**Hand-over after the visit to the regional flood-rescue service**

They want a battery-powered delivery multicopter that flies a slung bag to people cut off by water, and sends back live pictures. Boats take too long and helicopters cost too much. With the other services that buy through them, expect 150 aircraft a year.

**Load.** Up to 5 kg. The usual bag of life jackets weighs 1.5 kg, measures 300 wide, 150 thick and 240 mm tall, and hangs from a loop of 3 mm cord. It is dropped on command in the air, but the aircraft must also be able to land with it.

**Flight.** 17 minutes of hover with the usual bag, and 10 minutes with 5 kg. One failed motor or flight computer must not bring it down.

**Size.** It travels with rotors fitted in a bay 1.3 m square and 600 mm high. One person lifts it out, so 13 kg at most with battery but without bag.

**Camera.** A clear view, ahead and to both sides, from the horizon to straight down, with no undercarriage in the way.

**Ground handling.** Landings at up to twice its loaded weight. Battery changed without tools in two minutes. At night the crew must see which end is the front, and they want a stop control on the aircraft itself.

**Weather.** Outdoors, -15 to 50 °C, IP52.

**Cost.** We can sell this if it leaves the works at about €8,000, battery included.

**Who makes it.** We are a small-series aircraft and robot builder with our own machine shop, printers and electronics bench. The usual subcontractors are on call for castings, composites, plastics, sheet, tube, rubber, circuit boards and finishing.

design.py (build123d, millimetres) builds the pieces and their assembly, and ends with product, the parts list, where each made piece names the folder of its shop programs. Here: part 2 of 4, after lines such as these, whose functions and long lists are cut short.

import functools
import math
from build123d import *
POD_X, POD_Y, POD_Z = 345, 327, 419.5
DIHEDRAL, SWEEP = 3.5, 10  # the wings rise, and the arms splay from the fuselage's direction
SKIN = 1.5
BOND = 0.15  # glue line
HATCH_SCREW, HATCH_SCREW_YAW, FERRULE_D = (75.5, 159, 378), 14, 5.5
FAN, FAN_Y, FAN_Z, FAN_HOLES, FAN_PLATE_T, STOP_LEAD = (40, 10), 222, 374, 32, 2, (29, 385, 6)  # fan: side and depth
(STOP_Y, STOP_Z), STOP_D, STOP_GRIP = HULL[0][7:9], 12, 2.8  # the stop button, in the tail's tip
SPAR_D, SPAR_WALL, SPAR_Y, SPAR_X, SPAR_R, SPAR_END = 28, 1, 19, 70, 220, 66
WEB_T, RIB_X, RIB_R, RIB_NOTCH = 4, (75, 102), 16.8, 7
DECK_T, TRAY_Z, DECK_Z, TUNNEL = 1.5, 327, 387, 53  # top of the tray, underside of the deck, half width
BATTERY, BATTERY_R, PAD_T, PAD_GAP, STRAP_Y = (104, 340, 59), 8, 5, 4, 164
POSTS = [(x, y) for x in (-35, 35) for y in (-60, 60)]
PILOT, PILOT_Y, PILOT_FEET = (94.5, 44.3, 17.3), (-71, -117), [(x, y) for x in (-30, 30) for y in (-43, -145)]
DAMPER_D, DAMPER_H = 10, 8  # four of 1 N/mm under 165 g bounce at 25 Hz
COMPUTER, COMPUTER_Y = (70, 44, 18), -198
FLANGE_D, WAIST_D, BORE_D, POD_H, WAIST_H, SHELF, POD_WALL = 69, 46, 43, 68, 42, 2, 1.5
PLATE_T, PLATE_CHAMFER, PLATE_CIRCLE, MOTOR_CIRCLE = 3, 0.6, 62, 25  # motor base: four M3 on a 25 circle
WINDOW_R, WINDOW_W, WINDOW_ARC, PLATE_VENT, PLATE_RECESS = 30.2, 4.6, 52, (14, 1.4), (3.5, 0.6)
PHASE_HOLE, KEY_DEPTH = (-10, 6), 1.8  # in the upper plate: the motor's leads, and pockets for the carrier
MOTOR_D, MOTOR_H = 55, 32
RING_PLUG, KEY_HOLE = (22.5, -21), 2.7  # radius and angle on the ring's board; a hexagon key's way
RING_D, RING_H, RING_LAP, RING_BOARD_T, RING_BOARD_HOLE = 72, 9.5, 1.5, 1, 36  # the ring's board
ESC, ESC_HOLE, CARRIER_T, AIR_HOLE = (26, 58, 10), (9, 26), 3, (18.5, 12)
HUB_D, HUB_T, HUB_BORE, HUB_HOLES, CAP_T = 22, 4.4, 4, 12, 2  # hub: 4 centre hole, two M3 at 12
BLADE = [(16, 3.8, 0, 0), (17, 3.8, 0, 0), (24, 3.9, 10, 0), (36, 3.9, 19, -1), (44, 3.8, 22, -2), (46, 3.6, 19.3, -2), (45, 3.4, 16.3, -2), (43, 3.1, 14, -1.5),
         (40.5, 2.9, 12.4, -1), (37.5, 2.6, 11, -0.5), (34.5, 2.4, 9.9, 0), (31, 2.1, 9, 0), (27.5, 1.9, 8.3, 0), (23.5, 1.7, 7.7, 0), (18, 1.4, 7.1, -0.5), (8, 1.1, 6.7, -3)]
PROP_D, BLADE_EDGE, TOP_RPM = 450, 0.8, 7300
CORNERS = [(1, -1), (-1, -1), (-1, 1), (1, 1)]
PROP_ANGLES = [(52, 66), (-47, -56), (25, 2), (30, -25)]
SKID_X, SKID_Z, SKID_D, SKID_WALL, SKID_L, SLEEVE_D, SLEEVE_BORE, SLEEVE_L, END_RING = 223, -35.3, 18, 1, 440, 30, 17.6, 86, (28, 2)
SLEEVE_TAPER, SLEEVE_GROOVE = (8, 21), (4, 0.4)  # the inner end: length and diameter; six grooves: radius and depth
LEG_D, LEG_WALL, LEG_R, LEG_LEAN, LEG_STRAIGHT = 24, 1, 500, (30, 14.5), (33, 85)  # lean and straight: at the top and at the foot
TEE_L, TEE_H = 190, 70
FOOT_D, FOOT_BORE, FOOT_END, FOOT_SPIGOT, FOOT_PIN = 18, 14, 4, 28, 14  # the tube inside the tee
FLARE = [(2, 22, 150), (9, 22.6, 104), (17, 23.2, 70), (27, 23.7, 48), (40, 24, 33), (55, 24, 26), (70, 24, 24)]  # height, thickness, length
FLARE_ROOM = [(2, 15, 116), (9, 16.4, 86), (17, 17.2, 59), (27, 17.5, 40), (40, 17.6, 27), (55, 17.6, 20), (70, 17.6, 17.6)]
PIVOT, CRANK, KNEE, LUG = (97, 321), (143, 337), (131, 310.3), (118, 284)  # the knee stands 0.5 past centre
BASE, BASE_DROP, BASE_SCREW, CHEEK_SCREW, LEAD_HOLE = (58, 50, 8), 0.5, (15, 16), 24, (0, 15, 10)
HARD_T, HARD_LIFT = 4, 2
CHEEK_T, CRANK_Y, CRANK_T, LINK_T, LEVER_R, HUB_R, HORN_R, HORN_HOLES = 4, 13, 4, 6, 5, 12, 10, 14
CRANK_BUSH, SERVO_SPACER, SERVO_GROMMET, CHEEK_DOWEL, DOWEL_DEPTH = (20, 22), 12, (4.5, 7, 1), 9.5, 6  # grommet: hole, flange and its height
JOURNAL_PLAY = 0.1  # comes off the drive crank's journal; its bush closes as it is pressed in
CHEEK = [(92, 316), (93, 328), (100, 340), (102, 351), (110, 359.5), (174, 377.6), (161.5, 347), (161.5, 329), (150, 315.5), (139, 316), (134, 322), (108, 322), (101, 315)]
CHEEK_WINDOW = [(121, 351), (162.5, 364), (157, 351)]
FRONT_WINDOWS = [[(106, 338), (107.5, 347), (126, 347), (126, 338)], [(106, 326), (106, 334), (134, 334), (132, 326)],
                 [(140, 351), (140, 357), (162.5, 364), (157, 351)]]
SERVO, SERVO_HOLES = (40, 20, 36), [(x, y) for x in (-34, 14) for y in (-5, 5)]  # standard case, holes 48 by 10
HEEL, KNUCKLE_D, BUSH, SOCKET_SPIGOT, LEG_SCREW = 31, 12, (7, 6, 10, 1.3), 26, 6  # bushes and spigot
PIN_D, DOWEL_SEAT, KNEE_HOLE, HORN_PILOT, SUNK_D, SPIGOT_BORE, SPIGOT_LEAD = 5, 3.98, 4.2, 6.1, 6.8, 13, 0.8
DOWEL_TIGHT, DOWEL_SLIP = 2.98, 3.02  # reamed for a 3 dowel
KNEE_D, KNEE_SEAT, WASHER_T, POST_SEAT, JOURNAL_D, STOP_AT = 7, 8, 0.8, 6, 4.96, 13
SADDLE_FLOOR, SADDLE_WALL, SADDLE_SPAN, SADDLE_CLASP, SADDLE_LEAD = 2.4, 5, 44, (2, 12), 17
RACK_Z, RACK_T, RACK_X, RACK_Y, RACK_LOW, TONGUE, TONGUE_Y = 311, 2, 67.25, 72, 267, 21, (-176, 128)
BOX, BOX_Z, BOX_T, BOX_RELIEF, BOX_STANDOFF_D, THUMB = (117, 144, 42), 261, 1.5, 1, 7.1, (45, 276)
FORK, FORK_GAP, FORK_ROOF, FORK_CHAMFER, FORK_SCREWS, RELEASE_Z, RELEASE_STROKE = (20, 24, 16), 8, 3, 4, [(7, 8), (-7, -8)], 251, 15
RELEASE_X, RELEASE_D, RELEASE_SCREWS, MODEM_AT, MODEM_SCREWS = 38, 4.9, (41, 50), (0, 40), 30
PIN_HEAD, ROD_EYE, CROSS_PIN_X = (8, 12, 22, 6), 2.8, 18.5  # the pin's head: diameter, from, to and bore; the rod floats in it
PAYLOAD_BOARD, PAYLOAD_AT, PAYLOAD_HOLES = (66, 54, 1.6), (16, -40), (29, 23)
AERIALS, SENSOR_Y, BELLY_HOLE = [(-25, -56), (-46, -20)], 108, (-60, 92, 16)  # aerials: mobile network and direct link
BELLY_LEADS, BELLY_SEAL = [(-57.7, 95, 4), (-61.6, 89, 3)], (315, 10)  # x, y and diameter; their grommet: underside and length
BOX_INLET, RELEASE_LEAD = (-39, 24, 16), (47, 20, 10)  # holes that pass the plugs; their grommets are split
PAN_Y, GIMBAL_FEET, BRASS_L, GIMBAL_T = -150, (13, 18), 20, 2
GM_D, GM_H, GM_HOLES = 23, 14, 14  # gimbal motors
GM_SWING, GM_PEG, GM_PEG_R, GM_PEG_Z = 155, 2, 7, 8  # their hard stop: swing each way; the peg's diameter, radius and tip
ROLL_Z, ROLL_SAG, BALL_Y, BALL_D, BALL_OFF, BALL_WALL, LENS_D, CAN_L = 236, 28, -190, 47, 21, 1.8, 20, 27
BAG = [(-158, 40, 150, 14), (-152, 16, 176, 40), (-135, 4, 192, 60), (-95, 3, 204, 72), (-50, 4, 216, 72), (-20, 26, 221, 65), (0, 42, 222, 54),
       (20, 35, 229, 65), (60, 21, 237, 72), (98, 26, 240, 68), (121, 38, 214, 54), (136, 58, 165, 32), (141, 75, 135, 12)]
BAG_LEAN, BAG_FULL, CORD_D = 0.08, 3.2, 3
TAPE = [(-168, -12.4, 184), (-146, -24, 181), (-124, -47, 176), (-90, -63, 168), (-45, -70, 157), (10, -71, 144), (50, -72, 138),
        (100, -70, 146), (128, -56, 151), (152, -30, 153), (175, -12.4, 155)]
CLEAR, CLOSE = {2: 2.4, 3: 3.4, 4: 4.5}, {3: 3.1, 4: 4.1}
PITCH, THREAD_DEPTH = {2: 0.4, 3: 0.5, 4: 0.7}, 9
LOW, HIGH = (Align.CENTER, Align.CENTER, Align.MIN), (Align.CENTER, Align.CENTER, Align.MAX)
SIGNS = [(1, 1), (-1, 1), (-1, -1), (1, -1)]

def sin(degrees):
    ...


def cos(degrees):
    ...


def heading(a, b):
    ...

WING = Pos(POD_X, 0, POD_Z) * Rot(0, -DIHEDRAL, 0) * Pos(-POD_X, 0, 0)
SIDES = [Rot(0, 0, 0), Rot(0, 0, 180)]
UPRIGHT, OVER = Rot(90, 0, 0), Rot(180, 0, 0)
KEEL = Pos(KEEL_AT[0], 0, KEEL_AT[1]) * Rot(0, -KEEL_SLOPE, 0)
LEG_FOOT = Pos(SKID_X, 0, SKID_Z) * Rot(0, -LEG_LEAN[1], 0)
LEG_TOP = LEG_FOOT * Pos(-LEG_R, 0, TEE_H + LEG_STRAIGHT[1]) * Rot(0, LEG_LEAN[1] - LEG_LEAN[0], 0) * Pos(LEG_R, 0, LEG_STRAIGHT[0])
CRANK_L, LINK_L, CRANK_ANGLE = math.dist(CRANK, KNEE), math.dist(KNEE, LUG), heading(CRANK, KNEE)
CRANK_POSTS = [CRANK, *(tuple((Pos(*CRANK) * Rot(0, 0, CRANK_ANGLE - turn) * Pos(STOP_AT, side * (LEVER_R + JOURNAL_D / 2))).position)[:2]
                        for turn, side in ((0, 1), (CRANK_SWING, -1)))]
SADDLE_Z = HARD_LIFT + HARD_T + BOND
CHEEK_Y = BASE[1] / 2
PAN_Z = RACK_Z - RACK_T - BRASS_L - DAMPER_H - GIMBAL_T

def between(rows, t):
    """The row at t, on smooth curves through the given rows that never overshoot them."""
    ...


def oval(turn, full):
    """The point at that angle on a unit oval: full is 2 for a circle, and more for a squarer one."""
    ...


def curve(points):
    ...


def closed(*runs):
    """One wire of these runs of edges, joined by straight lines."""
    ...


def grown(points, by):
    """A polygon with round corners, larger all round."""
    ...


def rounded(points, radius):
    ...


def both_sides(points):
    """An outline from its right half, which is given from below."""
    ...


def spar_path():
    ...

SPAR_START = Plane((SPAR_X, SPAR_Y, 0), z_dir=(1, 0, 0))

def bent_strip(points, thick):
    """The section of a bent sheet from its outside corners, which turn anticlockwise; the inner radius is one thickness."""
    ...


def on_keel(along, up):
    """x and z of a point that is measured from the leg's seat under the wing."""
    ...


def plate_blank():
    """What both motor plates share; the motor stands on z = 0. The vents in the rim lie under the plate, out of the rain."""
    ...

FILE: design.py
def make_motor_plate():
    """The lower plate. Its windows let the ring's light out, and its holes drain the pod."""
    blank = plate_blank()
    with BuildPart() as plate:
        add(blank)
        with BuildSketch():
            for k in range(4):
                SlotArc(Edge.make_circle(WINDOW_R, start_angle=90 * k - WINDOW_ARC / 2, end_angle=90 * k + WINDOW_ARC / 2), WINDOW_W)
            SlotOverall(44, 9, rotation=90)
            with GridLocations(2 * AIR_HOLE[0], 0, 2, 1):
                Circle(AIR_HOLE[1] / 2)
        extrude(amount=-PLATE_T, mode=Mode.SUBTRACT)
    return plate.part


def make_upper_motor_plate():
    """The pod's roof: nothing goes through it but screws and the motor's leads, and the motor's base covers their hole."""
    blank = plate_blank()
    with BuildPart() as plate:
        add(blank)
        with BuildSketch():
            with PolarLocations(PLATE_CIRCLE / 2, 4):
                SlotOverall(PLATE_VENT[0], PLATE_RECESS[0], rotation=90)
        extrude(amount=-PLATE_RECESS[1], mode=Mode.SUBTRACT)
        with Locations((0, PHASE_HOLE[0])):
            Cylinder(PHASE_HOLE[1] / 2, PLATE_T, align=HIGH, mode=Mode.SUBTRACT)
        with Locations((0, 0, -PLATE_T)), GridLocations(2 * AIR_HOLE[0], 0, 2, 1):
            Cylinder(AIR_HOLE[1] / 2, KEY_DEPTH, align=LOW, mode=Mode.SUBTRACT)
    return plate.part


RING_TOP, RING_BORE = RING_H - RING_LAP, MOTOR_D + 2
LIGHT_RING = [(RING_D / 2, -RING_LAP), (RING_D / 2, RING_TOP - 0.8), (RING_D / 2 - 0.8, RING_TOP), (RING_BORE / 2, RING_TOP), (RING_BORE / 2, RING_TOP - 1.6),
              (RING_D / 2 - 2, RING_TOP - 1.6), (RING_D / 2 - 2, 0.1), (FLANGE_D / 2 + 0.1, 0.1), (FLANGE_D / 2 + 0.1, -RING_LAP)]


def make_light_ring():
    """Slips over the lower motor plate, whose face is z = 0; a key reaches the plate's screws through it."""
    with BuildPart() as ring:
        add(turned(*LIGHT_RING))
        with Locations((0, 0, RING_TOP)), PolarLocations(PLATE_CIRCLE / 2, 4, 45):
            Cylinder(KEY_HOLE / 2, 4, mode=Mode.SUBTRACT)
    return ring.part


def make_ring_board():
    with BuildPart() as board:
        with BuildSketch():
            Circle(FLANGE_D / 2)
            Circle(RING_BOARD_HOLE / 2, mode=Mode.SUBTRACT)
            with PolarLocations(PLATE_CIRCLE / 2, 4, 45):
                Circle(1.6, mode=Mode.SUBTRACT)
        extrude(amount=RING_BOARD_T)
    return board.part


def make_esc_carrier():
    """Hangs by its ears in the barrel's bore and leads the controllers' heat into it; the upper motor plate keys it and shuts it in."""
    r, ear, end, top = BORE_D / 2 - 0.2, WAIST_H / 2 + SHELF, ESC[1] / 2 + 1, POD_H / 2 - 0.3
    with BuildPart() as carrier:
        with BuildSketch():
            side = [(r, -end), (r, -12), (ESC[0] / 2, -12), (ESC[0] / 2, 12), (r, 12), (r, ear), (r + 4, ear), (r + 4, top)]
            Polygon(*both_sides(side), align=None)
            with Locations((0, top)), GridLocations(2 * AIR_HOLE[0], 0, 2, 1):
                RectangleRounded(AIR_HOLE[1] - 1, 2 * KEY_DEPTH, 1)
            with GridLocations(2 * ESC_HOLE[0], 2 * ESC_HOLE[1], 2, 2):
                Circle(1.5, mode=Mode.SUBTRACT)
        extrude(amount=CARRIER_T)
    return carrier.part


def blade_stations(hand):
    """Trailing edge, leading edge, thickness and share of aerofoil at each section of the blade along +x. hand 1 turns anticlockwise."""
    count = 2 * (len(BLADE) - 1)
    for k in range(count + 1):
        (chord, thick, angle, lead), radius = between(BLADE, k / 2), PROP_D / 2 * k / count
        middle, half = Vector(radius, hand * lead, 0), Vector(0, hand * cos(angle), sin(angle)) * chord / 2
        yield middle - half, middle + half, thick, min(1, max(0, (radius - 15) / 37.5))


def blade_section(trailing, leading, thick, foil):
    """An oval at the root (foil 0), an aerofoil with a nearly flat underside further out (foil 1)."""
    sides = []
    for side in (1, -1):
        points = []
        for u in (0, 0.06, 0.18, 0.34, 0.5, 0.66, 0.82, 0.94, 1):
            swell = (1 - foil) * (4 * u * (1 - u)) ** 0.7 + foil * 3.05 * u ** 0.6 * (1 - u) ** 1.1
            points.append(leading + (trailing - leading) * u + Vector(0, 0, side * BLADE_EDGE / 2 + (thick - BLADE_EDGE) * (side / 2 + 0.35 * foil) * swell))
        sides.append([curve(points[::side])])
    return closed(*sides)


def propeller(hand):
    blade = Solid.make_loft([blade_section(*station) for station in blade_stations(hand)])
    with BuildPart() as prop:
        Cylinder(HUB_D / 2, HUB_T)
        for side in SIDES:
            add(side * blade)
        Cylinder(HUB_BORE / 2 + 0.02, 10, mode=Mode.SUBTRACT)
        with GridLocations(HUB_HOLES, 0, 2, 1):
            Cylinder(1.6, 10, mode=Mode.SUBTRACT)
    return prop.part


def make_ccw_propeller():
    return propeller(1)


def make_cw_propeller():
    return propeller(-1)


def make_propeller_plate():
    with BuildPart() as plate:
        with BuildSketch():
            Circle(HUB_D / 2 - 0.5)
            Circle(HUB_BORE / 2 + 0.15, mode=Mode.SUBTRACT)
            with GridLocations(HUB_HOLES, 0, 2, 1):
                Circle(CLEAR[3] / 2, mode=Mode.SUBTRACT)
        extrude(amount=CAP_T)
    return plate.part


# ---------------------------------------------------------------- Legs

def make_hard_point():
    """Bonded inside the wing; its bosses reach through the skin to the leg base."""
    with BuildPart() as plate:
        with BuildSketch(Plane.XY.offset(HARD_LIFT)):
            RectangleRounded(BASE[0] - 8, BASE[1] - 6, 6)
        extrude(amount=HARD_T)
        with Locations((0, 0, -BASE_DROP)), GridLocations(2 * BASE_SCREW[0], 2 * BASE_SCREW[1], 2, 2):
            Cylinder(4, HARD_LIFT + BASE_DROP, align=LOW)
            Cylinder(2, 20, mode=Mode.SUBTRACT)
        with Locations(LEAD_HOLE[:2]):
            Cylinder(LEAD_HOLE[2] / 2, 20, mode=Mode.SUBTRACT)
    return plate.part


def make_leg_saddle():
    """Bonded onto the hard point; it cradles both spars and clasps the bulkhead, so the leg's loads pass the skin by."""
    wing, foot, top = KEEL.inverse() * WING, BASE[1] / 2 - 3, SADDLE_Z + SADDLE_FLOOR
    spar = Solid.sweep(SPAR_START * Face(Wire.make_circle(SPAR_D / 2 + BOND)), spar_path())
    with BuildPart() as saddle:
        with BuildSketch(*(Plane.YZ.offset(side * SADDLE_SPAN / 2) for side in (1, -1))):
            Polygon(*both_sides([(foot, SADDLE_Z), (2 * foot, SADDLE_Z + foot), (2 * foot, 50)]), align=None)
        extrude(amount=SADDLE_WALL / 2, both=True)
        with Locations(Pos(-SADDLE_SPAN / 2, LEAD_HOLE[1], SADDLE_LEAD) * Rot(0, 90, 0)):
            Cylinder(LEAD_HOLE[2] / 2, 2 * SADDLE_WALL, mode=Mode.SUBTRACT)
        with Locations((0, 0, SADDLE_Z)):
            Box(SADDLE_SPAN, 2 * foot, SADDLE_FLOOR, align=LOW)
            Box(SADDLE_SPAN, WEB_T + 2 * (0.25 + SADDLE_CLASP[0]), SADDLE_CLASP[1], align=LOW)
        with Locations((0, 0, top)):
            Box(2 * SADDLE_SPAN, WEB_T + 2 * 0.25, 50, align=LOW, mode=Mode.SUBTRACT)
            with GridLocations(2 * BASE_SCREW[0], 2 * BASE_SCREW[1], 2, 2):
                Cylinder(2.5, SADDLE_FLOOR, align=HIGH, mode=Mode.SUBTRACT)
            with Locations(LEAD_HOLE[:2]):
                Cylinder(LEAD_HOLE[2] / 2 + 0.5, SADDLE_FLOOR, align=HIGH, mode=Mode.SUBTRACT)
        add([wing * spar, wing * OVER * spar], mode=Mode.SUBTRACT)
        split(bisect_by=Plane(wing * Pos(0, 0, -2)), keep=Keep.BOTTOM)
    return saddle.part


def make_leg_base():
    length, width, thick = BASE
    with BuildPart() as base:
        with BuildSketch():
            Rectangle(length, width)
            RectangleRounded(length - 14, 16, 4, mode=Mode.SUBTRACT)
            with GridLocations(2 * BASE_SCREW[0], 2 * BASE_SCREW[1], 2, 2):
                Circle(CLEAR[4] / 2, mode=Mode.SUBTRACT)
            with Locations(LEAD_HOLE[:2]):
                Circle(LEAD_HOLE[2] / 2, mode=Mode.SUBTRACT)
        extrude(amount=-thick)
        for side in SIDES:
            with Locations(side * Pos(0, -width / 2, -thick / 2) * UPRIGHT):
                with GridLocations(2 * CHEEK_SCREW, 0, 2, 1):
                    Hole(1.5, THREAD_DEPTH)
                with GridLocations(2 * CHEEK_DOWEL, 0, 2, 1):
                    Hole(DOWEL_TIGHT / 2, DOWEL_DEPTH + 1)
    return base.part


CHEEK_HOLES, CHEEK_DOWELS = ([on_keel(side * s, -BASE_DROP - BASE[2] / 2) for side in (-1, 1)] for s in (CHEEK_SCREW, CHEEK_DOWEL))
SERVO_SCREWS = [(CRANK[0] + x, CRANK[1] + y) for x, y in SERVO_HOLES]


def cheek(windows, holes):
    """One side of the retract's bracket, about the leg's pivot."""
    outline = rounded(CHEEK, 3)
    with BuildPart() as plate:
        with BuildSketch():
            with Locations((-PIVOT[0], -PIVOT[1])):
                add(outline)
                add(windows, mode=Mode.SUBTRACT)
            for (x, y), d in [(PIVOT, PIN_D), *((p, CLEAR[3]) for p in CHEEK_HOLES), *((p, DOWEL_SLIP) for p in CHEEK_DOWELS), *holes]:
                with Locations((x - PIVOT[0], y - PIVOT[1])):
                    Circle(d / 2, mode=Mode.SUBTRACT)
        extrude(amount=CHEEK_T, dir=(0, 0, 1))
    return plate.part


def make_servo_cheek():
    """Its bush carries the drive crank, so that the servo's shaft bears torque only."""
    window = rounded([(CRANK[0] - 22.5 + sx * 7.5, CRANK[1] + sy * 9) for sx, sy in SIGNS], 3)
    return cheek([window, rounded(CHEEK_WINDOW, 1.7)], [(CRANK, CRANK_BUSH[1]), *((p, 3) for p in SERVO_SCREWS)])


def make_idler_cheek():
    return cheek([rounded(points, 2) for points in FRONT_WINDOWS], [(p, POST_SEAT) for p in CRANK_POSTS])


KNEE_BOSS, KNEE_BORE = CRANK_Y - LINK_T / 2 - 0.1, KNEE_D + 0.03
SERVO_Y = CHEEK_Y + CHEEK_T + SERVO_SPACER + SERVO_GROMMET[2] - 7  # the face of the servo's case; its horn stands 5 off it
JOURNAL_L = SERVO_Y - 5 - CRANK_Y - CRANK_T


def make_drive_crank():
    """Its journal, below z = 0, runs in the cheek's bush and is screwed to the servo's horn; the knee bolt goes into its boss."""
    with BuildPart() as crank:
        with BuildSketch() as plan:
            Circle(HUB_R)
            SlotCenterPoint((CRANK_L / 2, 0), (CRANK_L, 0), 2 * LEVER_R)
            fillet(plan.vertices().filter_by(lambda v: 0 < v.X < HUB_R), 3.5)
        extrude(amount=CRANK_T)
        Cylinder((CRANK_BUSH[0] - JOURNAL_PLAY) / 2, JOURNAL_L, align=HIGH)
        chamfer(crank.edges().group_by(Axis.Z)[0], 0.5)
        with Locations((CRANK_L, 0)):
            Cylinder(LEVER_R, CRANK_T + KNEE_BOSS, align=LOW)
            Cylinder(2, 40, mode=Mode.SUBTRACT)
        with Locations((CRANK_L, 0, CRANK_T + KNEE_BOSS)):
            Cylinder(KNEE_BORE / 2, KNEE_SEAT, align=HIGH, mode=Mode.SUBTRACT)
        Cylinder(HORN_PILOT / 2, 40, mode=Mode.SUBTRACT)
        with Locations((0, 0, CRANK_T)), GridLocations(HORN_HOLES, 0, 2, 1):
            CounterSinkHole(CLEAR[3] / 2, SUNK_D / 2, counter_sink_angle=90)
    return crank.part


def make_idler_crank():
    with BuildPart() as crank:
        with BuildSketch():
            SlotCenterPoint((CRANK_L / 2, 0), (CRANK_L, 0), 2 * LEVER_R)
            Circle(PIN_D / 2, mode=Mode.SUBTRACT)
        extrude(amount=CRANK_T)
        with Locations((CRANK_L, 0)):
            Cylinder(LEVER_R, CRANK_T + KNEE_BOSS, align=LOW)
            Cylinder(KNEE_HOLE / 2, 40, mode=Mode.SUBTRACT)
        with Locations((CRANK_L, 0, CRANK_T + KNEE_BOSS)):
            Cylinder(KNEE_BORE / 2, KNEE_SEAT, align=HIGH, mode=Mode.SUBTRACT)
    return crank.part


def make_link():
    with BuildPart() as link:
        with BuildSketch():
            SlotCenterPoint((LINK_L / 2, 0), (LINK_L, 0), 2 * LEVER_R)
            Circle(KNEE_BORE / 2, mode=Mode.SUBTRACT)
            with Locations((LINK_L, 0)):
                Circle(2.015, mode=Mode.SUBTRACT)
        extrude(amount=LINK_T)
    return link.part


def turned(*profile):
    """A solid of revolution about z from (radius, z) points."""
    with BuildPart() as piece:
        with BuildSketch(Plane.XZ):
            Polygon(*profile, align=None)
        revolve(axis=Axis.Z)
    return piece.part


KNEE_PIN_R, KNEE_PIN_L = KNEE_D / 2 - 0.01, LINK_T + 0.2 + 2 * KNEE_SEAT
KNEE_PIN = [(KNEE_HOLE / 2, 0), (KNEE_PIN_R - 0.3, 0), (KNEE_PIN_R, 0.3), (KNEE_PIN_R, KNEE_PIN_L - 0.3), (KNEE_PIN_R - 0.3, KNEE_PIN_L), (KNEE_HOLE / 2, KNEE_PIN_L)]
PIVOT_BUSH = [(PIN_D / 2 + 0.015, BUSH[3]), (BUSH[2] / 2, BUSH[3]), (BUSH[2] / 2, 0), (BUSH[0] / 2 + 0.015, 0), (BUSH[0] / 2 + 0.015, 0.4 - BUSH[1]),
              (BUSH[0] / 2 - 0.3, -BUSH[1]), (PIN_D / 2 + 0.015, -BUSH[1])]
PIN_GRIP = 2 * (CHEEK_Y + CHEEK_T) + 0.2
PIVOT_PIN = [(0, 1.5), (3.6, 1.5), (4, 1.1), (4, 0), (2.485, 0), (2.485, -PIN_GRIP), (2, -PIN_GRIP), (2, -PIN_GRIP - 0.8),
             (2.485, -PIN_GRIP - 0.8), (2.485, -PIN_GRIP - 2), (2, -PIN_GRIP - 2.5), (0, -PIN_GRIP - 2.5)]
POST_REACH, POST_PILOT = CHEEK_Y - CRANK_Y - CRANK_T - 0.3, 0.2 - CHEEK_T
CRANK_POST = [(2, POST_PILOT), (POST_SEAT / 2 - 0.2, POST_PILOT), (POST_SEAT / 2 - 0.01, POST_PILOT + 0.2), (POST_SEAT / 2 - 0.01, 0), (6, 0), (6, 2), (4, 2),
              (4, POST_REACH), (JOURNAL_D / 2, POST_REACH), (JOURNAL_D / 2, POST_REACH + CRANK_T - 0.4), (JOURNAL_D / 2 - 0.4, POST_REACH + CRANK_T),
              (0, POST_REACH + CRANK_T), (0, 4.5), (2, 4.5)]


def make_knee_pin():
    """Sits in both cranks' bosses, which its bolt draws onto it; the link turns on its middle."""
    return turned(*KNEE_PIN)


def make_pivot_bush():
    return turned(*PIVOT_BUSH)


def make_pivot_pin():
    return turned(*PIVOT_PIN)


def make_crank_post():
    """Three stand on the idler cheek: the idler crank turns on one, and stops against the other two."""
    return turned(*CRANK_POST)


def on_leg(point):
    """A point of the bracket's plane in the socket's own (x, z)."""
    p = (LEG_TOP.inverse() * Pos(point[0], 0, point[1])).position
    return p.X, p.Z


KNUCKLE_Y = CHEEK_Y - BUSH[3] - 0.1
SPIGOT_R = LEG_D / 2 - LEG_WALL - 0.1
LINK_FLOOR = on_leg(LUG)[0] - LEVER_R - 0.3
INWARD = Pos(0, 0, -LEG_SCREW) * Rot(0, -90, 0)  # the screw that sets the leg's heading and backs up its bond
FOOT_PIN_AT = Pos(0, 0, TEE_H + FOOT_PIN) * UPRIGHT


def make_leg_socket():
    """z runs up the leg from the tube's end."""
    r, pivot, lug = LEG_D / 2, on_leg(PIVOT), on_leg(LUG)
    with BuildPart() as socket:
        with BuildSketch(Plane.XZ) as side:
            Polygon((-r, 0), (r + 2.5, 0), (r + 2.5, lug[1] + 6), (r, lug[1] + 14), (r, pivot[1]), (pivot[0] - 4, pivot[1]), (2, HEEL + 9), (-r, HEEL), align=None)
            with Locations(pivot):
                Circle(KNUCKLE_D / 2)
            fillet(side.vertices().filter_by(lambda v: lug[1] + 10 < v.Y < pivot[1] - 1 and v.X > -r + 1), 5.5)
        extrude(amount=r, both=True)
        with Locations(Pos(pivot[0], 0, pivot[1]) * UPRIGHT):
            Cylinder(KNUCKLE_D / 2, 2 * KNUCKLE_Y)
            Cylinder(BUSH[0] / 2, 60, mode=Mode.SUBTRACT)
        with BuildSketch(Plane.XZ):
            Polygon((SPIGOT_BORE / 2, 0), (SPIGOT_R, 0), (SPIGOT_R, SPIGOT_LEAD - SOCKET_SPIGOT),
                    (SPIGOT_R - SPIGOT_LEAD, -SOCKET_SPIGOT), (SPIGOT_BORE / 2, -SOCKET_SPIGOT), align=None)
        revolve(axis=Axis.Z)
        with BuildSketch(Plane.YZ.offset(LINK_FLOOR)):
            with Locations((0, lug[1] + 6.5)):
                SlotOverall(31, LINK_T + 0.3, rotation=90)
        extrude(amount=20, mode=Mode.SUBTRACT)
        with Locations(Pos(lug[0], 0, lug[1]) * UPRIGHT):
            Cylinder(DOWEL_SEAT / 2, 60, mode=Mode.SUBTRACT)
        with Locations(INWARD):
            Cylinder(2, r, align=LOW, mode=Mode.SUBTRACT)
    return socket.part


def make_leg():
    """It starts at its top, down -z."""
    with BuildPart() as leg:
        with BuildLine(Plane.XZ) as path:
            top = Line((0, 0), (0, -LEG_STRAIGHT[0]))
            bow = JernArc(top @ 1, top % 1, LEG_R, LEG_LEAN[1] - LEG_LEAN[0])
            PolarLine(bow @ 1, LEG_STRAIGHT[1], direction=bow % 1)
        with BuildSketch():
            Circle(LEG_D / 2)
            Circle(LEG_D / 2 - LEG_WALL, mode=Mode.SUBTRACT)
        sweep(path=path.line)
        with Locations(INWARD):
            Cylinder(CLOSE[4] / 2, LEG_D, align=LOW, mode=Mode.SUBTRACT)
        with Locations(LEG_TOP.inverse() * LEG_FOOT * FOOT_PIN_AT):
            Cylinder(CLOSE[3] / 2, 2 * LEG_D, mode=Mode.SUBTRACT)
    return leg.part


FOOT_TUBE = [(FOOT_BORE / 2, FOOT_END), (FOOT_D / 2, FOOT_END), (FOOT_D / 2, TEE_H), (SPIGOT_R, TEE_H + 1.9), (SPIGOT_R, TEE_H + FOOT_SPIGOT - SPIGOT_LEAD),
             (SPIGOT_R - SPIGOT_LEAD, TEE_H + FOOT_SPIGOT), (FOOT_BORE / 2, TEE_H + FOOT_SPIGOT)]


def make_foot_tube():
    """Takes the skid's moment up into the leg. Its end straddles the skid, in line with the cross pin that sets the skid's heading."""
    with BuildPart() as foot:
        add(turned(*FOOT_TUBE))
        with Locations(UPRIGHT):
            Cylinder(SKID_D / 2 + 0.05, 2 * LEG_D, mode=Mode.SUBTRACT)
        with Locations(FOOT_PIN_AT):
            Cylinder(DOWEL_TIGHT / 2, 2 * LEG_D, mode=Mode.SUBTRACT)
    return foot.part


def flare(rows):
    return Solid.make_loft([(Pos(0, 0, z) * Ellipse(thick / 2, length / 2 + 0.001)).wire() for z, thick, length in rows])


def tee_hollow():
    room = flare(FLARE_ROOM)
    with BuildPart() as hollow:
        add(room)
        with Locations((0, 0, FOOT_END - 1)):
            Cylinder(FOOT_D / 2 + 0.1, 2 * TEE_H, align=LOW)
        Cylinder(SKID_D / 2 + BOND, SKID_L, rotation=(90, 0, 180))
    return hollow.part


def make_tee_half():
    """Two of these are the leg's flared foot: they close round the skid, which runs along y, and the foot tube."""
    outside, hollow = flare(FLARE), tee_hollow()
    with BuildPart() as half:
        add(outside)
        Cylinder(LEG_D / 2, TEE_L, rotation=(90, 0, 180))
        add(hollow, mode=Mode.SUBTRACT)
        with BuildSketch():
            Trapezoid(TEE_L, 20, 89, align=(Align.CENTER, Align.MIN), rotation=-90)
        extrude(amount=TEE_H + 1, both=True, mode=Mode.INTERSECT)
    return half.part


def tube(outside, inside, length):
    with BuildPart() as piece:
        with BuildSketch():
            Circle(outside / 2)
            Circle(inside / 2, mode=Mode.SUBTRACT)
        extrude(amount=length)
    return piece.part


def make_skid():
    return tube(SKID_D, SKID_D - 2 * SKID_WALL, SKID_L)


def make_skid_sleeve():
    """From the skid's end inward."""
    r, (taper, neck), (groove, depth) = SLEEVE_D / 2, SLEEVE_TAPER, SLEEVE_GROOVE
    with BuildPart() as sleeve:
        with BuildSketch(Plane.XZ) as side:
            Polygon((SLEEVE_BORE / 2, 0), (r, 0), (r, SLEEVE_L - taper), (neck / 2, SLEEVE_L), (SLEEVE_BORE / 2, SLEEVE_L), align=None)
            fillet(side.vertices().group_by(Axis.X)[-1].sort_by(Axis.Y)[-1], 8)
        revolve(axis=Axis.Z)
        with PolarLocations(r + groove - depth, 6):
            Cylinder(groove, SLEEVE_L, align=LOW, mode=Mode.SUBTRACT)
    return sleeve.part


def make_end_ring():
    return tube(END_RING[0], SKID_D + 0.2, END_RING[1])


# ---------------------------------------------------------------- Rack, release and gimbal

GIMBAL_POSTS = [(sx * GIMBAL_FEET[0], PAN_Y + sy * GIMBAL_FEET[1]) for sx, sy in SIGNS]
SENSOR_SCREWS = [(sx * 14, SENSOR_Y) for sx in (1, -1)]
RACK_DEPTH = RACK_Z - RACK_LOW


def rack_top():
    """The rack's top between its bends, with a tongue for the gimbal and one for the landing sensor."""
    with BuildSketch() as top:
        Rectangle(2 * (RACK_X - 2 * RACK_T), 2 * RACK_Y)
        with Locations((0, sum(TONGUE_Y) / 2)):
            RectangleRounded(2 * TONGUE, TONGUE_Y[1] - TONGUE_Y[0], 6)
        fillet(top.vertices().filter_by(lambda v: abs(abs(v.X) - TONGUE) + abs(abs(v.Y) - RACK_Y) < 0.01), 15)
        with GridLocations(0, 48, 1, 2):
            RectangleRounded(96, 38, 8, mode=Mode.SUBTRACT)
        for spots, d in ((POSTS, CLEAR[4]), (GIMBAL_POSTS + SENSOR_SCREWS, CLEAR[3]), ([(0, PAN_Y)], 12)):
            with Locations(*spots):
                Circle(d / 2, mode=Mode.SUBTRACT)
    return top.sketch


def rack_cheek_cuts():
    """Holes and window of one cheek: x along the rack, y down from its top."""
    with BuildSketch() as cuts:
        with Locations((0, RACK_Z - THUMB[1])), GridLocations(2 * THUMB[0], 0, 2, 1):
            Circle(CLEAR[4] / 2)
        with Locations((0, 25)):
            RectangleRounded(66, 20, 6)
    return cuts.sketch


def make_rack():
    """Its top face is z = 0."""
    top, cuts = rack_top(), rack_cheek_cuts()
    with BuildPart() as rack:
        with BuildSketch(Plane.XZ):
            add(bent_strip([(RACK_X, -RACK_DEPTH), (RACK_X, 0), (-RACK_X, 0), (-RACK_X, -RACK_DEPTH)], RACK_T))
        extrude(amount=RACK_Y, both=True)
        Box(2 * (RACK_X - 2 * RACK_T), 2 * RACK_Y, 10, mode=Mode.SUBTRACT)
        extrude(top, amount=RACK_T, dir=(0, 0, -1))
        with BuildSketch(Plane((0, 0, 0), x_dir=(0, 1, 0), z_dir=(-1, 0, 0))):
            add(cuts)
        extrude(amount=RACK_X + 1, both=True, mode=Mode.SUBTRACT)
    return rack.part


PAYLOAD_FEET = [(PAYLOAD_AT[0] + sx * PAYLOAD_HOLES[0], PAYLOAD_AT[1] + sy * PAYLOAD_HOLES[1]) for sx, sy in SIGNS]
BOX_FLOOR_HOLES = [*((x, y, CLEAR[3]) for x, y in FORK_SCREWS), *((x, 0, CLEAR[3]) for x in RELEASE_SCREWS), *((x, y, 6.4) for x, y in AERIALS), RELEASE_LEAD,
                   *((MODEM_AT[0] + sx * MODEM_SCREWS, MODEM_AT[1], CLEAR[3]) for sx in (1, -1)), *((x, y, 4.2) for x, y in PAYLOAD_FEET)]
BOX_FRONT_HOLES, BOX_REAR_HOLES = [(-21, 15, 10)], [BOX_INLET]


def make_equipment_box():
    """An open tray; its underside is z = 0."""
    w, l, h, bend = BOX[0] / 2, BOX[1] / 2, BOX[2], 2 * BOX_T
    with BuildPart() as box:
        for plane, half, reach in ((Plane.XZ, w, l - bend - BOX_RELIEF), (Plane.YZ, l, w - bend - BOX_RELIEF)):
            with BuildSketch(plane):
                add(bent_strip([(-half, h), (-half, 0), (half, 0), (half, h)], BOX_T))
            extrude(amount=reach, both=True)
        for x, y, d in BOX_FLOOR_HOLES:
            with Locations((x, y)):
                Cylinder(d / 2, 10, mode=Mode.SUBTRACT)
        for y, holes in ((-l, BOX_FRONT_HOLES), (l, BOX_REAR_HOLES)):
            for x, z, d in holes:
                with Locations(Pos(x, y, z) * UPRIGHT):
                    Cylinder(d / 2, 10, mode=Mode.SUBTRACT)
        with Locations(*((0, sy * THUMB[0], THUMB[1] - BOX_Z) for sy in (1, -1))):
            Cylinder(BOX_STANDOFF_D / 2, 2 * w + 2, rotation=(0, 90, 0), mode=Mode.SUBTRACT)
    return box.part


def make_release_fork():
    """Hangs from z = 0; the sling lies over the pin between its cheeks."""
    with BuildPart() as fork:
        with BuildSketch(Plane.YZ) as side:
            Rectangle(*FORK[1:], align=(Align.CENTER, Align.MAX))
            chamfer(side.vertices().group_by(Axis.Y)[0], FORK_CHAMFER)
            with Locations((0, RELEASE_Z - BOX_Z)):
                Circle(BUSH[0] / 2, mode=Mode.SUBTRACT)
        extrude(amount=FORK[0] / 2, both=True)
        with Locations((0, 0, -FORK_ROOF)):
            Box(FORK_GAP, 40, 20, align=HIGH, mode=Mode.SUBTRACT)
        with Locations(*FORK_SCREWS):
            Hole(1.5, THREAD_DEPTH)
    return fork.part


RELEASE_TIP = -FORK[0] / 2
RELEASE_PIN = [(0, RELEASE_TIP), (1.6, RELEASE_TIP), (RELEASE_D / 2, RELEASE_TIP + 1), (RELEASE_D / 2, PIN_HEAD[1]), (PIN_HEAD[0] / 2, PIN_HEAD[1]),
               (PIN_HEAD[0] / 2, PIN_HEAD[2]), (PIN_HEAD[3] / 2, PIN_HEAD[2]), (PIN_HEAD[3] / 2, PIN_HEAD[1] + 2.5), (0, PIN_HEAD[1] + 2.5)]


def make_release_pin():
    """z = 0 is the fork's middle. Only the fork's bushes guide it: the servo's rod has 0.4 of play each way in its head."""
    with BuildPart() as pin:
        add(turned(*RELEASE_PIN))
        with Locations(Pos(0, 0, CROSS_PIN_X) * UPRIGHT):
            Cylinder(0.99, 2 * PIN_HEAD[0], mode=Mode.SUBTRACT)
    return pin.part


def motor_face_holes():
    """Two screws and the cable's way through a gimbal motor's face."""
    with BuildSketch() as holes:
        Circle(2.5)
        with GridLocations(GM_HOLES, 0, 2, 1):
            Circle(CLEAR[2] / 2)
    return holes.sketch


def make_gimbal_plate():
    holes = motor_face_holes()
    with BuildPart() as plate:
        with BuildSketch():
            RectangleRounded(2 * GIMBAL_FEET[0] + 10, 2 * GIMBAL_FEET[1] + 10, 5)
            add(holes, mode=Mode.SUBTRACT)
            with GridLocations(2 * GIMBAL_FEET[0], 2 * GIMBAL_FEET[1], 2, 2):
                Circle(CLEAR[3] / 2, mode=Mode.SUBTRACT)
        extrude(amount=GIMBAL_T)
    return plate.part


PAN_ARM = (22, PAN_Z - GM_H - ROLL_Z)  # from the outside corner to each motor's axis
ROLL_ARM = (15, PAN_Y + PAN_ARM[0] - GIMBAL_T - GM_H - BALL_Y)


def gimbal_arm(a, b):
    """An angle with its outside corner on the y axis: motors at a along x and at b along z."""
    holes, r = motor_face_holes(), GM_D / 2
    with BuildPart() as arm:
        with BuildSketch(Plane.XZ):
            add(bent_strip([(0, b + r), (0, 0), (a + r, 0)], GIMBAL_T))
        extrude(amount=r, both=True)
        ends = [e for e in arm.edges() if abs(e.length - GIMBAL_T) < 1e-3 and (e.center().X > a + r - 0.01 or e.center().Z > b + r - 0.01)]
        fillet(ends, r - 0.5)
        for plane in (Plane((a, 0, 0), x_dir=(0, 1, 0)), Plane((0, 0, b), x_dir=(0, 1, 0), z_dir=(1, 0, 0))):
            with BuildSketch(plane):
                add(holes)
            extrude(amount=GIMBAL_T, mode=Mode.SUBTRACT)
    return arm.part


def make_pan_arm():
    return gimbal_arm(*PAN_ARM)


def make_roll_arm():
    return gimbal_arm(*ROLL_ARM)


CAN = [(2.5, 0), (GM_D / 2, 0), (GM_D / 2, CAN_L - 1), (GM_D / 2 - 1, CAN_L), (GM_D / 2 - 2, CAN_L), (GM_D / 2 - 2, 4), (2.5, 4)]


def make_tilt_can():
    """Covers the tilt motor's lead, and is a counterweight to the camera about the roll axis."""
    with BuildPart() as can:
        add(turned(*CAN))
        with GridLocations(GM_HOLES, 0, 2, 1):
            Cylinder(CLEAR[2] / 2, 12, mode=Mode.SUBTRACT)
    return can.part


CAN_CAP = [(0, 0), (GM_D / 2 - 2.5, 0), (GM_D / 2 - 2.03, 0.5), (GM_D / 2 - 2.03, 5), (GM_D / 2 - 3, 6), (0, 6)]


def make_can_cap():
    with BuildPart() as cap:
        add(turned(*CAN_CAP))
        with GridLocations(GM_HOLES, 0, 2, 1):
            Cylinder(KEY_HOLE / 2, 20, mode=Mode.SUBTRACT)
    return cap.part


BALL_FLAT, BALL_JOINT = BALL_OFF + ROLL_ARM[0] - GIMBAL_T - GM_H, 12


def make_camera_shell():
    """About the ball's centre: the tilt motor lies toward -z, the lens looks along x."""
    r, holes = BALL_D / 2, motor_face_holes()
    with BuildPart() as room:
        Sphere(r - BALL_WALL)
        split(bisect_by=Plane.XY.offset(2.4 - BALL_FLAT))
    with BuildPart() as shell:
        Sphere(r, rotation=(0, 0, 180))
        split(bisect_by=Plane.XY.offset(-BALL_FLAT))
        split(bisect_by=Plane.XY.offset(BALL_JOINT), keep=Keep.BOTTOM)
        add(room.part, mode=Mode.SUBTRACT)
        with Locations(Rot(0, 90, 0)):
            Cylinder(LENS_D / 2 + 0.1, r, align=LOW, mode=Mode.SUBTRACT)
        with BuildSketch(Plane((0, 0, -BALL_FLAT), x_dir=(0, 1, 0))):
            add(holes)
        extrude(amount=4, mode=Mode.SUBTRACT)
    return shell.part


def make_camera_cap():
    r = BALL_D / 2
    lip = math.sqrt((r - BALL_WALL) ** 2 - BALL_JOINT ** 2) - BOND
    with BuildPart() as cap:
        Sphere(r)
        Sphere(r - BALL_WALL, mode=Mode.SUBTRACT)
        split(bisect_by=Plane.XY.offset(BALL_JOINT))
        add(turned((lip - 1.2, BALL_JOINT - 1.2), (lip, BALL_JOINT - 1.2), (lip, BALL_JOINT + 2.4), (lip - 1.2, BALL_JOINT + 2.4)))
    return cap.part


# ---------------------------------------------------------------- Bought parts

def socket_screw(d, length, head, key):
    """head: the (radius, z) points of its head, from the bearing face up."""
    with BuildPart() as screw:
        add(turned((0, -length), (0.38 * d, -length), (d / 2, 0.12 * d - length), *head, (0, head[-1][1])))
        with BuildSketch(Plane.XY.offset(head[-1][1])):
            RegularPolygon(key / 2, 6, major_radius=False)
        extrude(amount=-0.35 * d, mode=Mode.SUBTRACT)
    return screw.part

def button_screw(d, length):
    """ISO 7380"""
    r, high = 0.95 * d, 0.55 * d
    return socket_screw(d, length, [(d / 2, 0), (r, 0), (r, 0.15 * high), (0.91 * r, 0.4 * high), (0.7 * r, 0.75 * high), (0.52 * r, high)], {3: 2, 4: 2.5}[d])


def cap_screw(d, length):
    """ISO 4762"""
    r, key = {2: (1.9, 1.5), 3: (2.75, 2.5), 4: (3.5, 3)}[d]
    return socket_screw(d, length, [(d / 2, 0), (r, 0), (r, 0.9 * d), (r - 0.08 * d, d)], key)


def sunk_screw(length):
    """ISO 10642 M3"""
    return socket_screw(3, length, [(1.5, -1.86), (3.36, 0)], 2)


def hexagon(flats, bore, length):
    with BuildPart() as piece:
        with BuildSketch():
            RegularPolygon(flats / 2, 6, major_radius=False)
            Circle(bore / 2, mode=Mode.SUBTRACT)
        extrude(amount=length)
    return piece.part


def make_clip():
    with BuildPart() as clip:
        add(tube(9, 4, 0.7))
        with Locations((5, 0)):
            Box(10, 3.4, 2, mode=Mode.SUBTRACT)
    return clip.part


def dowel(d, length):
    """ISO 2338"""
    return turned((0, 0), (0.4 * d, 0), (d / 2, d / 10), (d / 2, length - d / 10), (0.4 * d, length), (0, length))


def make_lock_nut():
    """ISO 10511 M3"""
    with BuildPart() as nut:
        add(hexagon(5.5, 3, 2.4))
        add(turned((1.5, 2.4), (2.6, 2.4), (2.2, 4), (1.5, 4)))
    return nut.part


def spacer(length, stud):
    """A hexagon M3 spacer on z = 0, with its stud down and a tapped hole on top."""
    with BuildPart() as piece:
        with BuildSketch():
            RegularPolygon(2.75, 6, major_radius=False)
        extrude(amount=length)
        Cylinder(1.5, stud, align=HIGH)
        with Locations((0, 0, length)):
            Cylinder(1.5, 8, align=HIGH, mode=Mode.SUBTRACT)
    return piece.part


def make_servo_grommet():
    """With its brass eyelet; the servo's lug lies between its flanges."""
    hole, flange, high = SERVO_GROMMET
    return turned((1.6, 0), (flange / 2, 0), (flange / 2, high), (hole / 2, high), (hole / 2, high + 2.5), (flange / 2, high + 2.5), (flange / 2, 2 * high + 2.5), (1.6, 2 * high + 2.5))


def make_hatch_ferrule():
    """The fixed part of a captive panel screw; the hatch lies below z = 0."""
    return turned((1.55, -SKIN - 0.05), (FERRULE_D / 2, -SKIN - 0.05), (FERRULE_D / 2, 0), (4, 0), (4, 4), (1.55, 4))


def make_hatch_screw():
    """Its knurled knob; once it is undone, a spring draws the tip back into the ferrule."""
    with BuildPart() as screw:
        add(turned((0, -6), (1.5, -6), (1.5, 4), (4.1, 4), (4.1, 1), (5.5, 1), (5.5, 6.5), (5, 7), (0, 7)))
        with PolarLocations(5.7, 16):
            Cylinder(0.5, 8, align=LOW, mode=Mode.SUBTRACT)
    return screw.part


def make_fan():
    side, depth = FAN
    with BuildPart() as fan:
        with BuildSketch():
            RectangleRounded(side, side, 3)
            Circle(side / 2 - 1.5, mode=Mode.SUBTRACT)
            Circle(10)
            with GridLocations(FAN_HOLES, FAN_HOLES, 2, 2):
                Circle(CLEAR[3] / 2, mode=Mode.SUBTRACT)
        extrude(amount=depth)
        with PolarLocations(14.5, 7):
            Box(11, 1, depth, align=LOW)
    return fan.part


def grommet(bore, hole):
    """For a sheet that lies from z = 0 to 1.5."""
    r = hole / 2
    return turned((bore / 2, -1), (r + 0.5, -1), (r + 0.5, 0), (r, 0), (r, BOX_T), (r + 1.5, BOX_T), (r + 1.5, BOX_T + 1.2), (bore / 2, BOX_T + 1.2))


def make_belly_grommet():
    x, y, d = BELLY_HOLE
    with BuildPart() as plug:
        with BuildSketch(Plane.XY.offset(BELLY_SEAL[0])):
            with Locations((x, y)):
                Circle(d / 2 + 0.1)
            for lead_x, lead_y, lead_d in BELLY_LEADS:
                with Locations((lead_x, lead_y)):
                    Circle(lead_d / 2, mode=Mode.SUBTRACT)
        extrude(amount=BELLY_SEAL[1])
    return plug.part


def make_spar_bush():
    """Keeps the cables off the tube's cut end, which is z = 0."""
    r = SPAR_D / 2 - SPAR_WALL - 0.05
    return turned((r - 1, -5), (r, -5), (r, 0), (SPAR_D / 2, 0), (SPAR_D / 2, 1), (r - 1.2, 1), (r - 2, 0), (r - 2, -2))


def make_loom_bush():
    """Lines the loom's hole in a gimbal plate, whose face is z = 0."""
    return turned((1.5, -GIMBAL_T + 0.2), (2.45, -GIMBAL_T + 0.2), (2.45, 0), (3.5, 0), (3.5, 0.6), (2.1, 0.6), (1.5, 0))


def make_thumb_screw():
    with BuildPart() as screw:
        add(turned((0, -8), (2, -8), (2, 0), (3.5, 0), (3.5, 2), (6, 2), (6, 8), (5.4, 8.6), (0, 8.6)))
        with PolarLocations(6.2, 18):
            Cylinder(0.55, 20, align=LOW, mode=Mode.SUBTRACT)
    return screw.part


def make_damper():
    """A hollow silicone ball between two brass ends, on z = 0 with its stud down and a tapped hole on top."""
    r, middle = DAMPER_D / 2, DAMPER_H / 2
    with BuildPart() as damper:
        add(turned((0, -4), (1.5, -4), (1.5, 0), (r - 1.5, 0), (r - 1.5, 1), (r, middle - 1), (r, middle + 1), (r - 1.5, DAMPER_H - 1), (r - 1.5, DAMPER_H),
                   (1.5, DAMPER_H), (1.5, middle), (2.2, middle), (2.2, DAMPER_H - 1.2), (r - 2.1, DAMPER_H - 1.2), (r - 0.7, middle + 0.8), (r - 0.7, middle - 0.8), (r - 2.1, 1.2), (0, 1.2)))
    return damper.part


def make_motor_stator():
    """Base and bearing tube, with the 24-slot stack on it."""
    with BuildPart() as stator:
        add(turned((4.5, 0), (MOTOR_D / 2 - 1.5, 0), (MOTOR_D / 2 - 0.5, 1), (MOTOR_D / 2 - 0.5, 3), (17, 3),
                   (16, 6.5), (9, 6.5), (9, 8.5), (15, 8.5), (15, 20.5), (9, 20.5), (9, 24),
                   (6.5, 24), (6.5, 20), (5.5, 20), (5.5, 6), (6.5, 6), (6.5, 2), (4.5, 2)))
        with BuildSketch(Plane.XY.offset(8.5)):
            with PolarLocations(19, 24):
                Rectangle(9, 1.8)
            with PolarLocations(23.4, 24):
                Rectangle(1, 4.8)
        extrude(amount=12)
        with PolarLocations(MOTOR_CIRCLE / 2, 4, 45):
            Cylinder(1.5, 6.5, align=LOW, mode=Mode.SUBTRACT)
        with BuildSketch():
            with PolarLocations(21, 8, 22.5):
                SlotOverall(11, 5, rotation=90)
        extrude(amount=3, mode=Mode.SUBTRACT)
    return stator.part


def make_motor_winding():
    with BuildPart() as winding:
        add(turned((15.2, 20.5), (22.6, 20.5), (22.6, 22), (21.5, 23.4), (16.3, 23.4), (15.2, 22)))
        with PolarLocations(19, 24, 7.5):
            with Locations((0, 0, 7)):
                Box(7, 1.9, 14, align=LOW)
            with Locations((0, 0, 22)):
                Box(9, 0.8, 2, align=LOW, mode=Mode.SUBTRACT)
    return winding.part


def make_motor_rotor():
    """Bell with 28 magnets, shaft and propeller seat."""
    r = MOTOR_D / 2
    with BuildPart() as rotor:
        add(turned((0, 0.6), (3.6, 0.6), (3.6, 1.8), (2.5, 1.8), (2.5, 24.2), (3.6, 24.2), (3.6, 24.8),
                   (r - 1.6, 24.8), (r - 1.6, 4), (r, 4), (r, 25), (r - 2.5, 28), (12, 29.5),
                   (HUB_D / 2 - 1, MOTOR_H), (HUB_BORE / 2, MOTOR_H), (HUB_BORE / 2, MOTOR_H + 6), (0, MOTOR_H + 6)))
        with Locations((0, 0, 8.5)), PolarLocations(r - 2.3, 28):
            Box(1.8, 4.4, 12, align=LOW)
        with BuildSketch(Plane.XY.offset(24)):
            for k in range(6):
                SlotArc(Edge.make_circle(19.5, start_angle=60 * k + 18, end_angle=60 * k + 42), 9)
        extrude(amount=8, mode=Mode.SUBTRACT)
        with Locations((0, 0, MOTOR_H)), GridLocations(HUB_HOLES, 0, 2, 1):
            Cylinder(1.5, 6.6, align=HIGH, mode=Mode.SUBTRACT)
    return rotor.part


def make_esc():
    """Heat spreader on z = 0, potted board with its transistors, and two capacitors."""
    w, l, h = ESC
    with BuildPart() as esc:
        with BuildSketch():
            RectangleRounded(w, l, 2)
            with GridLocations(2 * ESC_HOLE[0], 2 * ESC_HOLE[1], 2, 2):
                Circle(CLEAR[3] / 2, mode=Mode.SUBTRACT)
        extrude(amount=2)
        Box(w, l - 13, 6, align=LOW)
        with Locations((0, 10, 6)), GridLocations(8, 8, 3, 2):
            Box(6, 5, 1, align=LOW)
        with Locations((0, -10, h - 4)), GridLocations(10, 0, 2, 1):
            Cylinder(4, 18, rotation=(90, 0, 0))
    return esc.part


def make_servo_case():
    l, w, h = SERVO
    with BuildPart() as case:
        with BuildSketch():
            with Locations((10 - l / 2, 0)):
                RectangleRounded(l, w, 2)
        extrude(amount=-h)
        with BuildSketch(Plane.XY.offset(-7)):
            with Locations((10 - l / 2, 0)):
                RectangleRounded(l + 15, w - 1, 2)
            with Locations(*SERVO_HOLES):
                Circle(SERVO_GROMMET[0] / 2, mode=Mode.SUBTRACT)
        extrude(amount=-2.5)
        Cylinder(3, 6, align=HIGH, mode=Mode.SUBTRACT)
    return case.part


def make_servo_output():
    """The 25-tooth spline with its round horn."""
    with BuildPart() as output:
        add(turned((0, -6), (3, -6), (3, 2), (HORN_R, 2), (HORN_R, 5), (3, 5), (3, 7), (0, 7)))
        with GridLocations(HORN_HOLES, 0, 2, 1):
            Cylinder(1.5, 20, mode=Mode.SUBTRACT)
    return output.part


def make_gimbal_stator():
    """The ends of its groove stop the rotor's peg, so that the loom can't be wound up."""
    with BuildPart() as stator:
        add(turned((2, 0), (GM_D / 2, 0), (GM_D / 2, 4), (9.5, 4), (9.5, 9.5), (4, 9.5), (4, 3), (2, 3)))
        with GridLocations(GM_HOLES, 0, 2, 1):
            Cylinder(1, 4.5, align=LOW, mode=Mode.SUBTRACT)
        with BuildSketch(Plane.XY.offset(GM_PEG_Z - 0.3)):
            with BuildLine(mode=Mode.PRIVATE):
                swing = CenterArc((0, 0), GM_PEG_R, 90 - GM_SWING, 2 * GM_SWING)
            SlotArc(swing, GM_PEG + 0.4)
        extrude(amount=GM_H, mode=Mode.SUBTRACT)
    return stator.part


def make_gimbal_rotor():
    with BuildPart() as rotor:
        add(turned((2, 3), (4, 3), (4, 10), (9.8, 10), (9.8, 4.4), (GM_D / 2, 4.4), (GM_D / 2, GM_H), (2, GM_H)))
        with Locations((0, 0, GM_H)), GridLocations(GM_HOLES, 0, 2, 1):
            Cylinder(1, 3.8, align=HIGH, mode=Mode.SUBTRACT)
        with Locations((0, GM_PEG_R, GM_PEG_Z)):
            Cylinder(GM_PEG / 2, 3, align=LOW)
    return rotor.part


def make_camera():
    """Lens barrel along z, with the sensor board and its gyro behind it."""
    r = BALL_D / 2
    with BuildPart() as camera:
        add(turned((0, 4), (LENS_D / 2, 4), (LENS_D / 2, r - 1.2), (LENS_D / 2 - 0.8, r - 0.4), (6, r - 0.4), (5.5, r - 1.8), (3, r - 0.9), (0, r - 0.6)))
        Box(18, 18, 4, align=LOW)
    return camera.part


def cased(size, holes=(), radius=3):
    """An electronic unit on z = 0, with tapped M3 holes in its underside."""
    with BuildPart() as unit:
        with BuildSketch():
            RectangleRounded(size[0], size[1], radius)
        extrude(amount=size[2])
        chamfer(unit.edges().group_by(Axis.Z)[-1], 0.8)
        for spot in holes:
            with Locations(spot):
                Cylinder(1.5, 6, align=LOW, mode=Mode.SUBTRACT)
    return unit.part


def pair(half):
    return [(-half, 0), (half, 0)]


def make_flight_controller():
    with BuildPart() as unit:
        add(cased(PILOT))
        Box(38.4, 38.4, 30, align=LOW)
        with Locations((0, 0, PILOT[2])), GridLocations(66, 10, 2, 4):
            Box(14, 4.5, 4, align=HIGH, mode=Mode.SUBTRACT)
    return unit.part


def make_computer():
    with BuildPart() as unit:
        add(cased(COMPUTER, pair(COMPUTER[0] / 2 - 5)))
        with Locations((0, 0, COMPUTER[2])), GridLocations(6, 0, 9, 1):
            Box(3.5, COMPUTER[1], 6, align=HIGH, mode=Mode.SUBTRACT)
    return unit.part


def make_landing_sensor():
    with BuildPart() as unit:
        add(cased((40, 26, 14), pair(SENSOR_SCREWS[0][0])))
        with GridLocations(12, 0, 3, 1):
            with Locations((0, 0, 14)):
                Cylinder(4.5, 4, align=LOW)
    return unit.part


def make_battery():
    """From its front end along y; its socket and its handle are on the rear end."""
    w, l, h = BATTERY
    with BuildPart() as pack:
        with BuildSketch(Plane.XZ):
            with Locations((0, h / 2)):
                RectangleRounded(w, h, BATTERY_R)
        extrude(amount=-l)
        chamfer(pack.edges().group_by(Axis.Y)[0] + pack.edges().group_by(Axis.Y)[-1], 2)
        with Locations(Pos(0, l, PLUG_UP) * UPRIGHT):
            Box(*PLUG_NOSE, align=LOW, mode=Mode.SUBTRACT)
        with BuildSketch(Plane.XY.offset(h - 10)):
            with Locations((0, l)):
                RectangleRounded(64, 46, 10)
                RectangleRounded(54, 36, 5, mode=Mode.SUBTRACT)
        extrude(amount=6)
    return pack.part


PLUG_UP, PLUG_NOSE, PLUG_GRIP = 30, (34, 15, 10), (38, 18, 14)


def make_battery_plug():
    with BuildPart() as plug:
        Box(PLUG_NOSE[0] + 0.04, PLUG_NOSE[1] + 0.04, PLUG_NOSE[2], align=LOW)
        Box(*PLUG_GRIP, align=HIGH)
    return plug.part


def make_strap():
    """Hook-and-loop webbing round the battery and the tray's tongue, whose top is y = 0."""
    w, l, h = BATTERY
    corners = [(sx * (w / 2 - BATTERY_R), y) for sx, y in ((1, BATTERY_R), (1, h - BATTERY_R), (-1, h - BATTERY_R), (-1, BATTERY_R))]
    corners += [(sx * 32, BATTERY_R - DECK_T) for sx in (-1, 1)]
    with BuildPart() as strap:
        with BuildSketch():
            add(grown(corners, BATTERY_R + 1))
            add(grown(corners, BATTERY_R), mode=Mode.SUBTRACT)
        extrude(amount=7, both=True)
    return strap.part


def make_release_case():
    """A linear servo; its rod leaves along -x from x = 0."""
    with BuildPart() as case:
        with BuildSketch(Plane.YZ):
            with Locations((0, 1.5)):
                RectangleRounded(16, 17, 2)
        extrude(amount=32)
        Cylinder(2.5, 2 * 24, rotation=(0, 90, 0), mode=Mode.SUBTRACT)
        with Locations(*((x - RELEASE_X, 0, 10) for x in RELEASE_SCREWS)):
            Cylinder(1.5, 6, align=HIGH, mode=Mode.SUBTRACT)
    return case.part


ROD_OUT = RELEASE_X - CROSS_PIN_X


def make_release_rod():
    with BuildPart() as rod:
        add(turned((0, -9), (2.5, -9), (2.5, ROD_OUT + 3), (0, ROD_OUT + 3)))
        with Locations(Pos(0, 0, ROD_OUT) * UPRIGHT):
            Cylinder(ROD_EYE / 2, 10, mode=Mode.SUBTRACT)
    return rod.part


def make_aerial():
    return turned((0, 8), (3, 8), (3, 0), (5, 0), (5, -3), (4, -4), (3.5, -29), (2, -31), (0, -31))


def make_stop_button():
    """Its collar lies on z = 0."""
    r = STOP_D / 2
    return turned((0, -18), (r - 1, -18), (r - 1, -10), (r, -10), (r, 0), (r + 1.5, 0), (r + 1.5, 2), (4, 2), (4, 4), (8, 4), (8, 6), (5, 8), (0, 8.5))


# ---------------------------------------------------------------- The load

def bag_point(row, turn, by=0.0):
    x, low, high, half = row
    out, up = oval(turn, BAG_FULL)
    z = (low + high) / 2 + up * ((high - low) / 2 + by)
    return Vector(x + BAG_LEAN * (RELEASE_Z - z), out * (half + by), z)


BAG_ROWS = [between(BAG, k / 3) for k in range(3 * len(BAG) - 2)]


def make_bag():
    return Solid.make_loft([Wire(Edge.make_spline([bag_point(row, turn) for turn in range(-90, 270, 10)], periodic=True, parameters=list(range(37)))) for row in BAG_ROWS])


def make_sling():
    """A cord round the bag's waist and over the release pin."""
    waist, r = next(row for row in BAG if row[0] == 0), (RELEASE_D + CORD_D) / 2
    over = [Vector(-BAG_LEAN * r * sin(turn), r * cos(turn), RELEASE_Z + r * sin(turn)) for turn in (50, 90, 130)]
    around = [bag_point(waist, turn, CORD_D / 2 - 0.1) for turn in range(130, 411, 10)]
    down, up = (around[0] - over[-1]).normalized(), (over[0] - around[-1]).normalized()
    path = Wire([Edge.make_spline(over, [up, down]), Edge.make_line(over[-1], around[0]), Edge.make_spline(around, [down, up]), Edge.make_line(around[-1], over[0])])
    with BuildPart() as sling:
        with BuildSketch(Plane(over[0], z_dir=up)):
            Circle(CORD_D / 2)
        sweep(path=path)
    return sling.part


def make_tape():
    """A band of tape across the bag's face, with its ends against the legs."""
    rows = [between(TAPE, k / 2) for k in range(2 * len(TAPE) - 1)]
    return Solid.make_loft([Wire.make_polygon([(x, y - dy, z + dz) for dy, dz in ((0, -6.5), (0, 6.5), (1.2, 6.5), (1.2, -6.5))]) for x, y, z in rows])


# ---------------------------------------------------------------- Where each copy stands

def facing(place, z_dir, x_dir):
    return Plane(place, x_dir=x_dir, z_dir=z_dir).location


def each(frames, *places):
    return [frame * place for frame in frames for place in places]


def spots(points, z, turn=Rot(0, 0, 0)):
    return [Pos(x, y, z) * turn for x, y in points]


def ring_of(circle, z, turn=Rot(0, 0, 0)):
    return [Rot(0, 0, 45 + 90 * k) * Pos(circle / 2, 0, z) * turn for k in range(4)]


def across(point, y, front=True):
    """At a point of the retract's plane, with z toward the nose or the tail."""
    return Pos(point[0], y, point[1]) * (UPRIGHT if front else Rot(-90, 0, 0))


HERE = [Pos(0, 0, 0)]
WINGS, KEELS = each(SIDES, WING), each(SIDES, KEEL)
PODS = [Pos(sx * POD_X, sy * POD_Y, POD_Z) * Rot(0, -sx * DIHEDRAL, 0) * Rot(0, 0, heading((0, 0), (-sx * sin(SWEEP), -sy * cos(SWEEP)))) for sx, sy in CORNERS]
MOUNTS = [Pos(0, 0, POD_H / 2 + PLATE_T), OVER * Pos(0, 0, POD_H / 2 + RING_BOARD_T + PLATE_T)]
MOTORS = each(PODS, *MOUNTS)  # upper and lower of each pod in turn
STOPPED = [Pos(sx * POD_X, sy * POD_Y, POD_Z) * Rot(0, -sx * DIHEDRAL, 0) * Rot(0, 0, angle) for (sx, sy), angles in zip(CORNERS, PROP_ANGLES) for angle in angles]
ROTORS = [turn * MOUNTS[k % 2] for k, turn in enumerate(STOPPED)]
HANDS = [sx * sy * level for sx, sy in CORNERS for level in (1, -1)]  # 1 turns anticlockwise seen from above
PROPS = [rotor * Pos(0, 0, MOTOR_H + HUB_T / 2) * (OVER if k % 2 else Rot(0, 0, 0)) for k, rotor in enumerate(ROTORS)]
ESCS = each(PODS, *(side * Pos(0, -CARRIER_T / 2) * UPRIGHT for side in SIDES))
CRANK_AT = Pos(CRANK[0], 0, CRANK[1]) * Rot(0, -CRANK_ANGLE, 0)
HORN = CRANK_AT * Pos(0, CRANK_Y + CRANK_T, 0) * UPRIGHT
SKID_AT = Pos(SKID_X, 0, SKID_Z)
SKID_ENDS = [SKID_AT * side * Pos(0, SKID_L / 2) * UPRIGHT for side in SIDES]
PAN = Pos(0, PAN_Y, PAN_Z) * OVER
ROLL_BASE = Pos(0, PAN_Y + PAN_ARM[0] - GIMBAL_T, ROLL_Z)
ROLL = ROLL_BASE * Pos(0, -GM_H) * Rot(0, -ROLL_SAG, 0)
ROLL_ROTOR = ROLL_BASE * Rot(0, -ROLL_SAG, 0) * facing((0, 0, 0), (0, -1, 0), (0, 0, 1))
TILT = ROLL * facing((GIMBAL_T - ROLL_ARM[0], -ROLL_ARM[1], 0), (1, 0, 0), (0, 0, 1))
BALL = ROLL * facing((BALL_OFF, -ROLL_ARM[1], 0), (1, 0, 0), (0, -1, 0))
FACE = pair(GM_HOLES / 2)
GIMBAL_FACES = [PAN * OVER, PAN * Pos(0, 0, GM_H), ROLL_BASE * UPRIGHT * OVER, ROLL_ROTOR * Pos(0, 0, GM_H)]
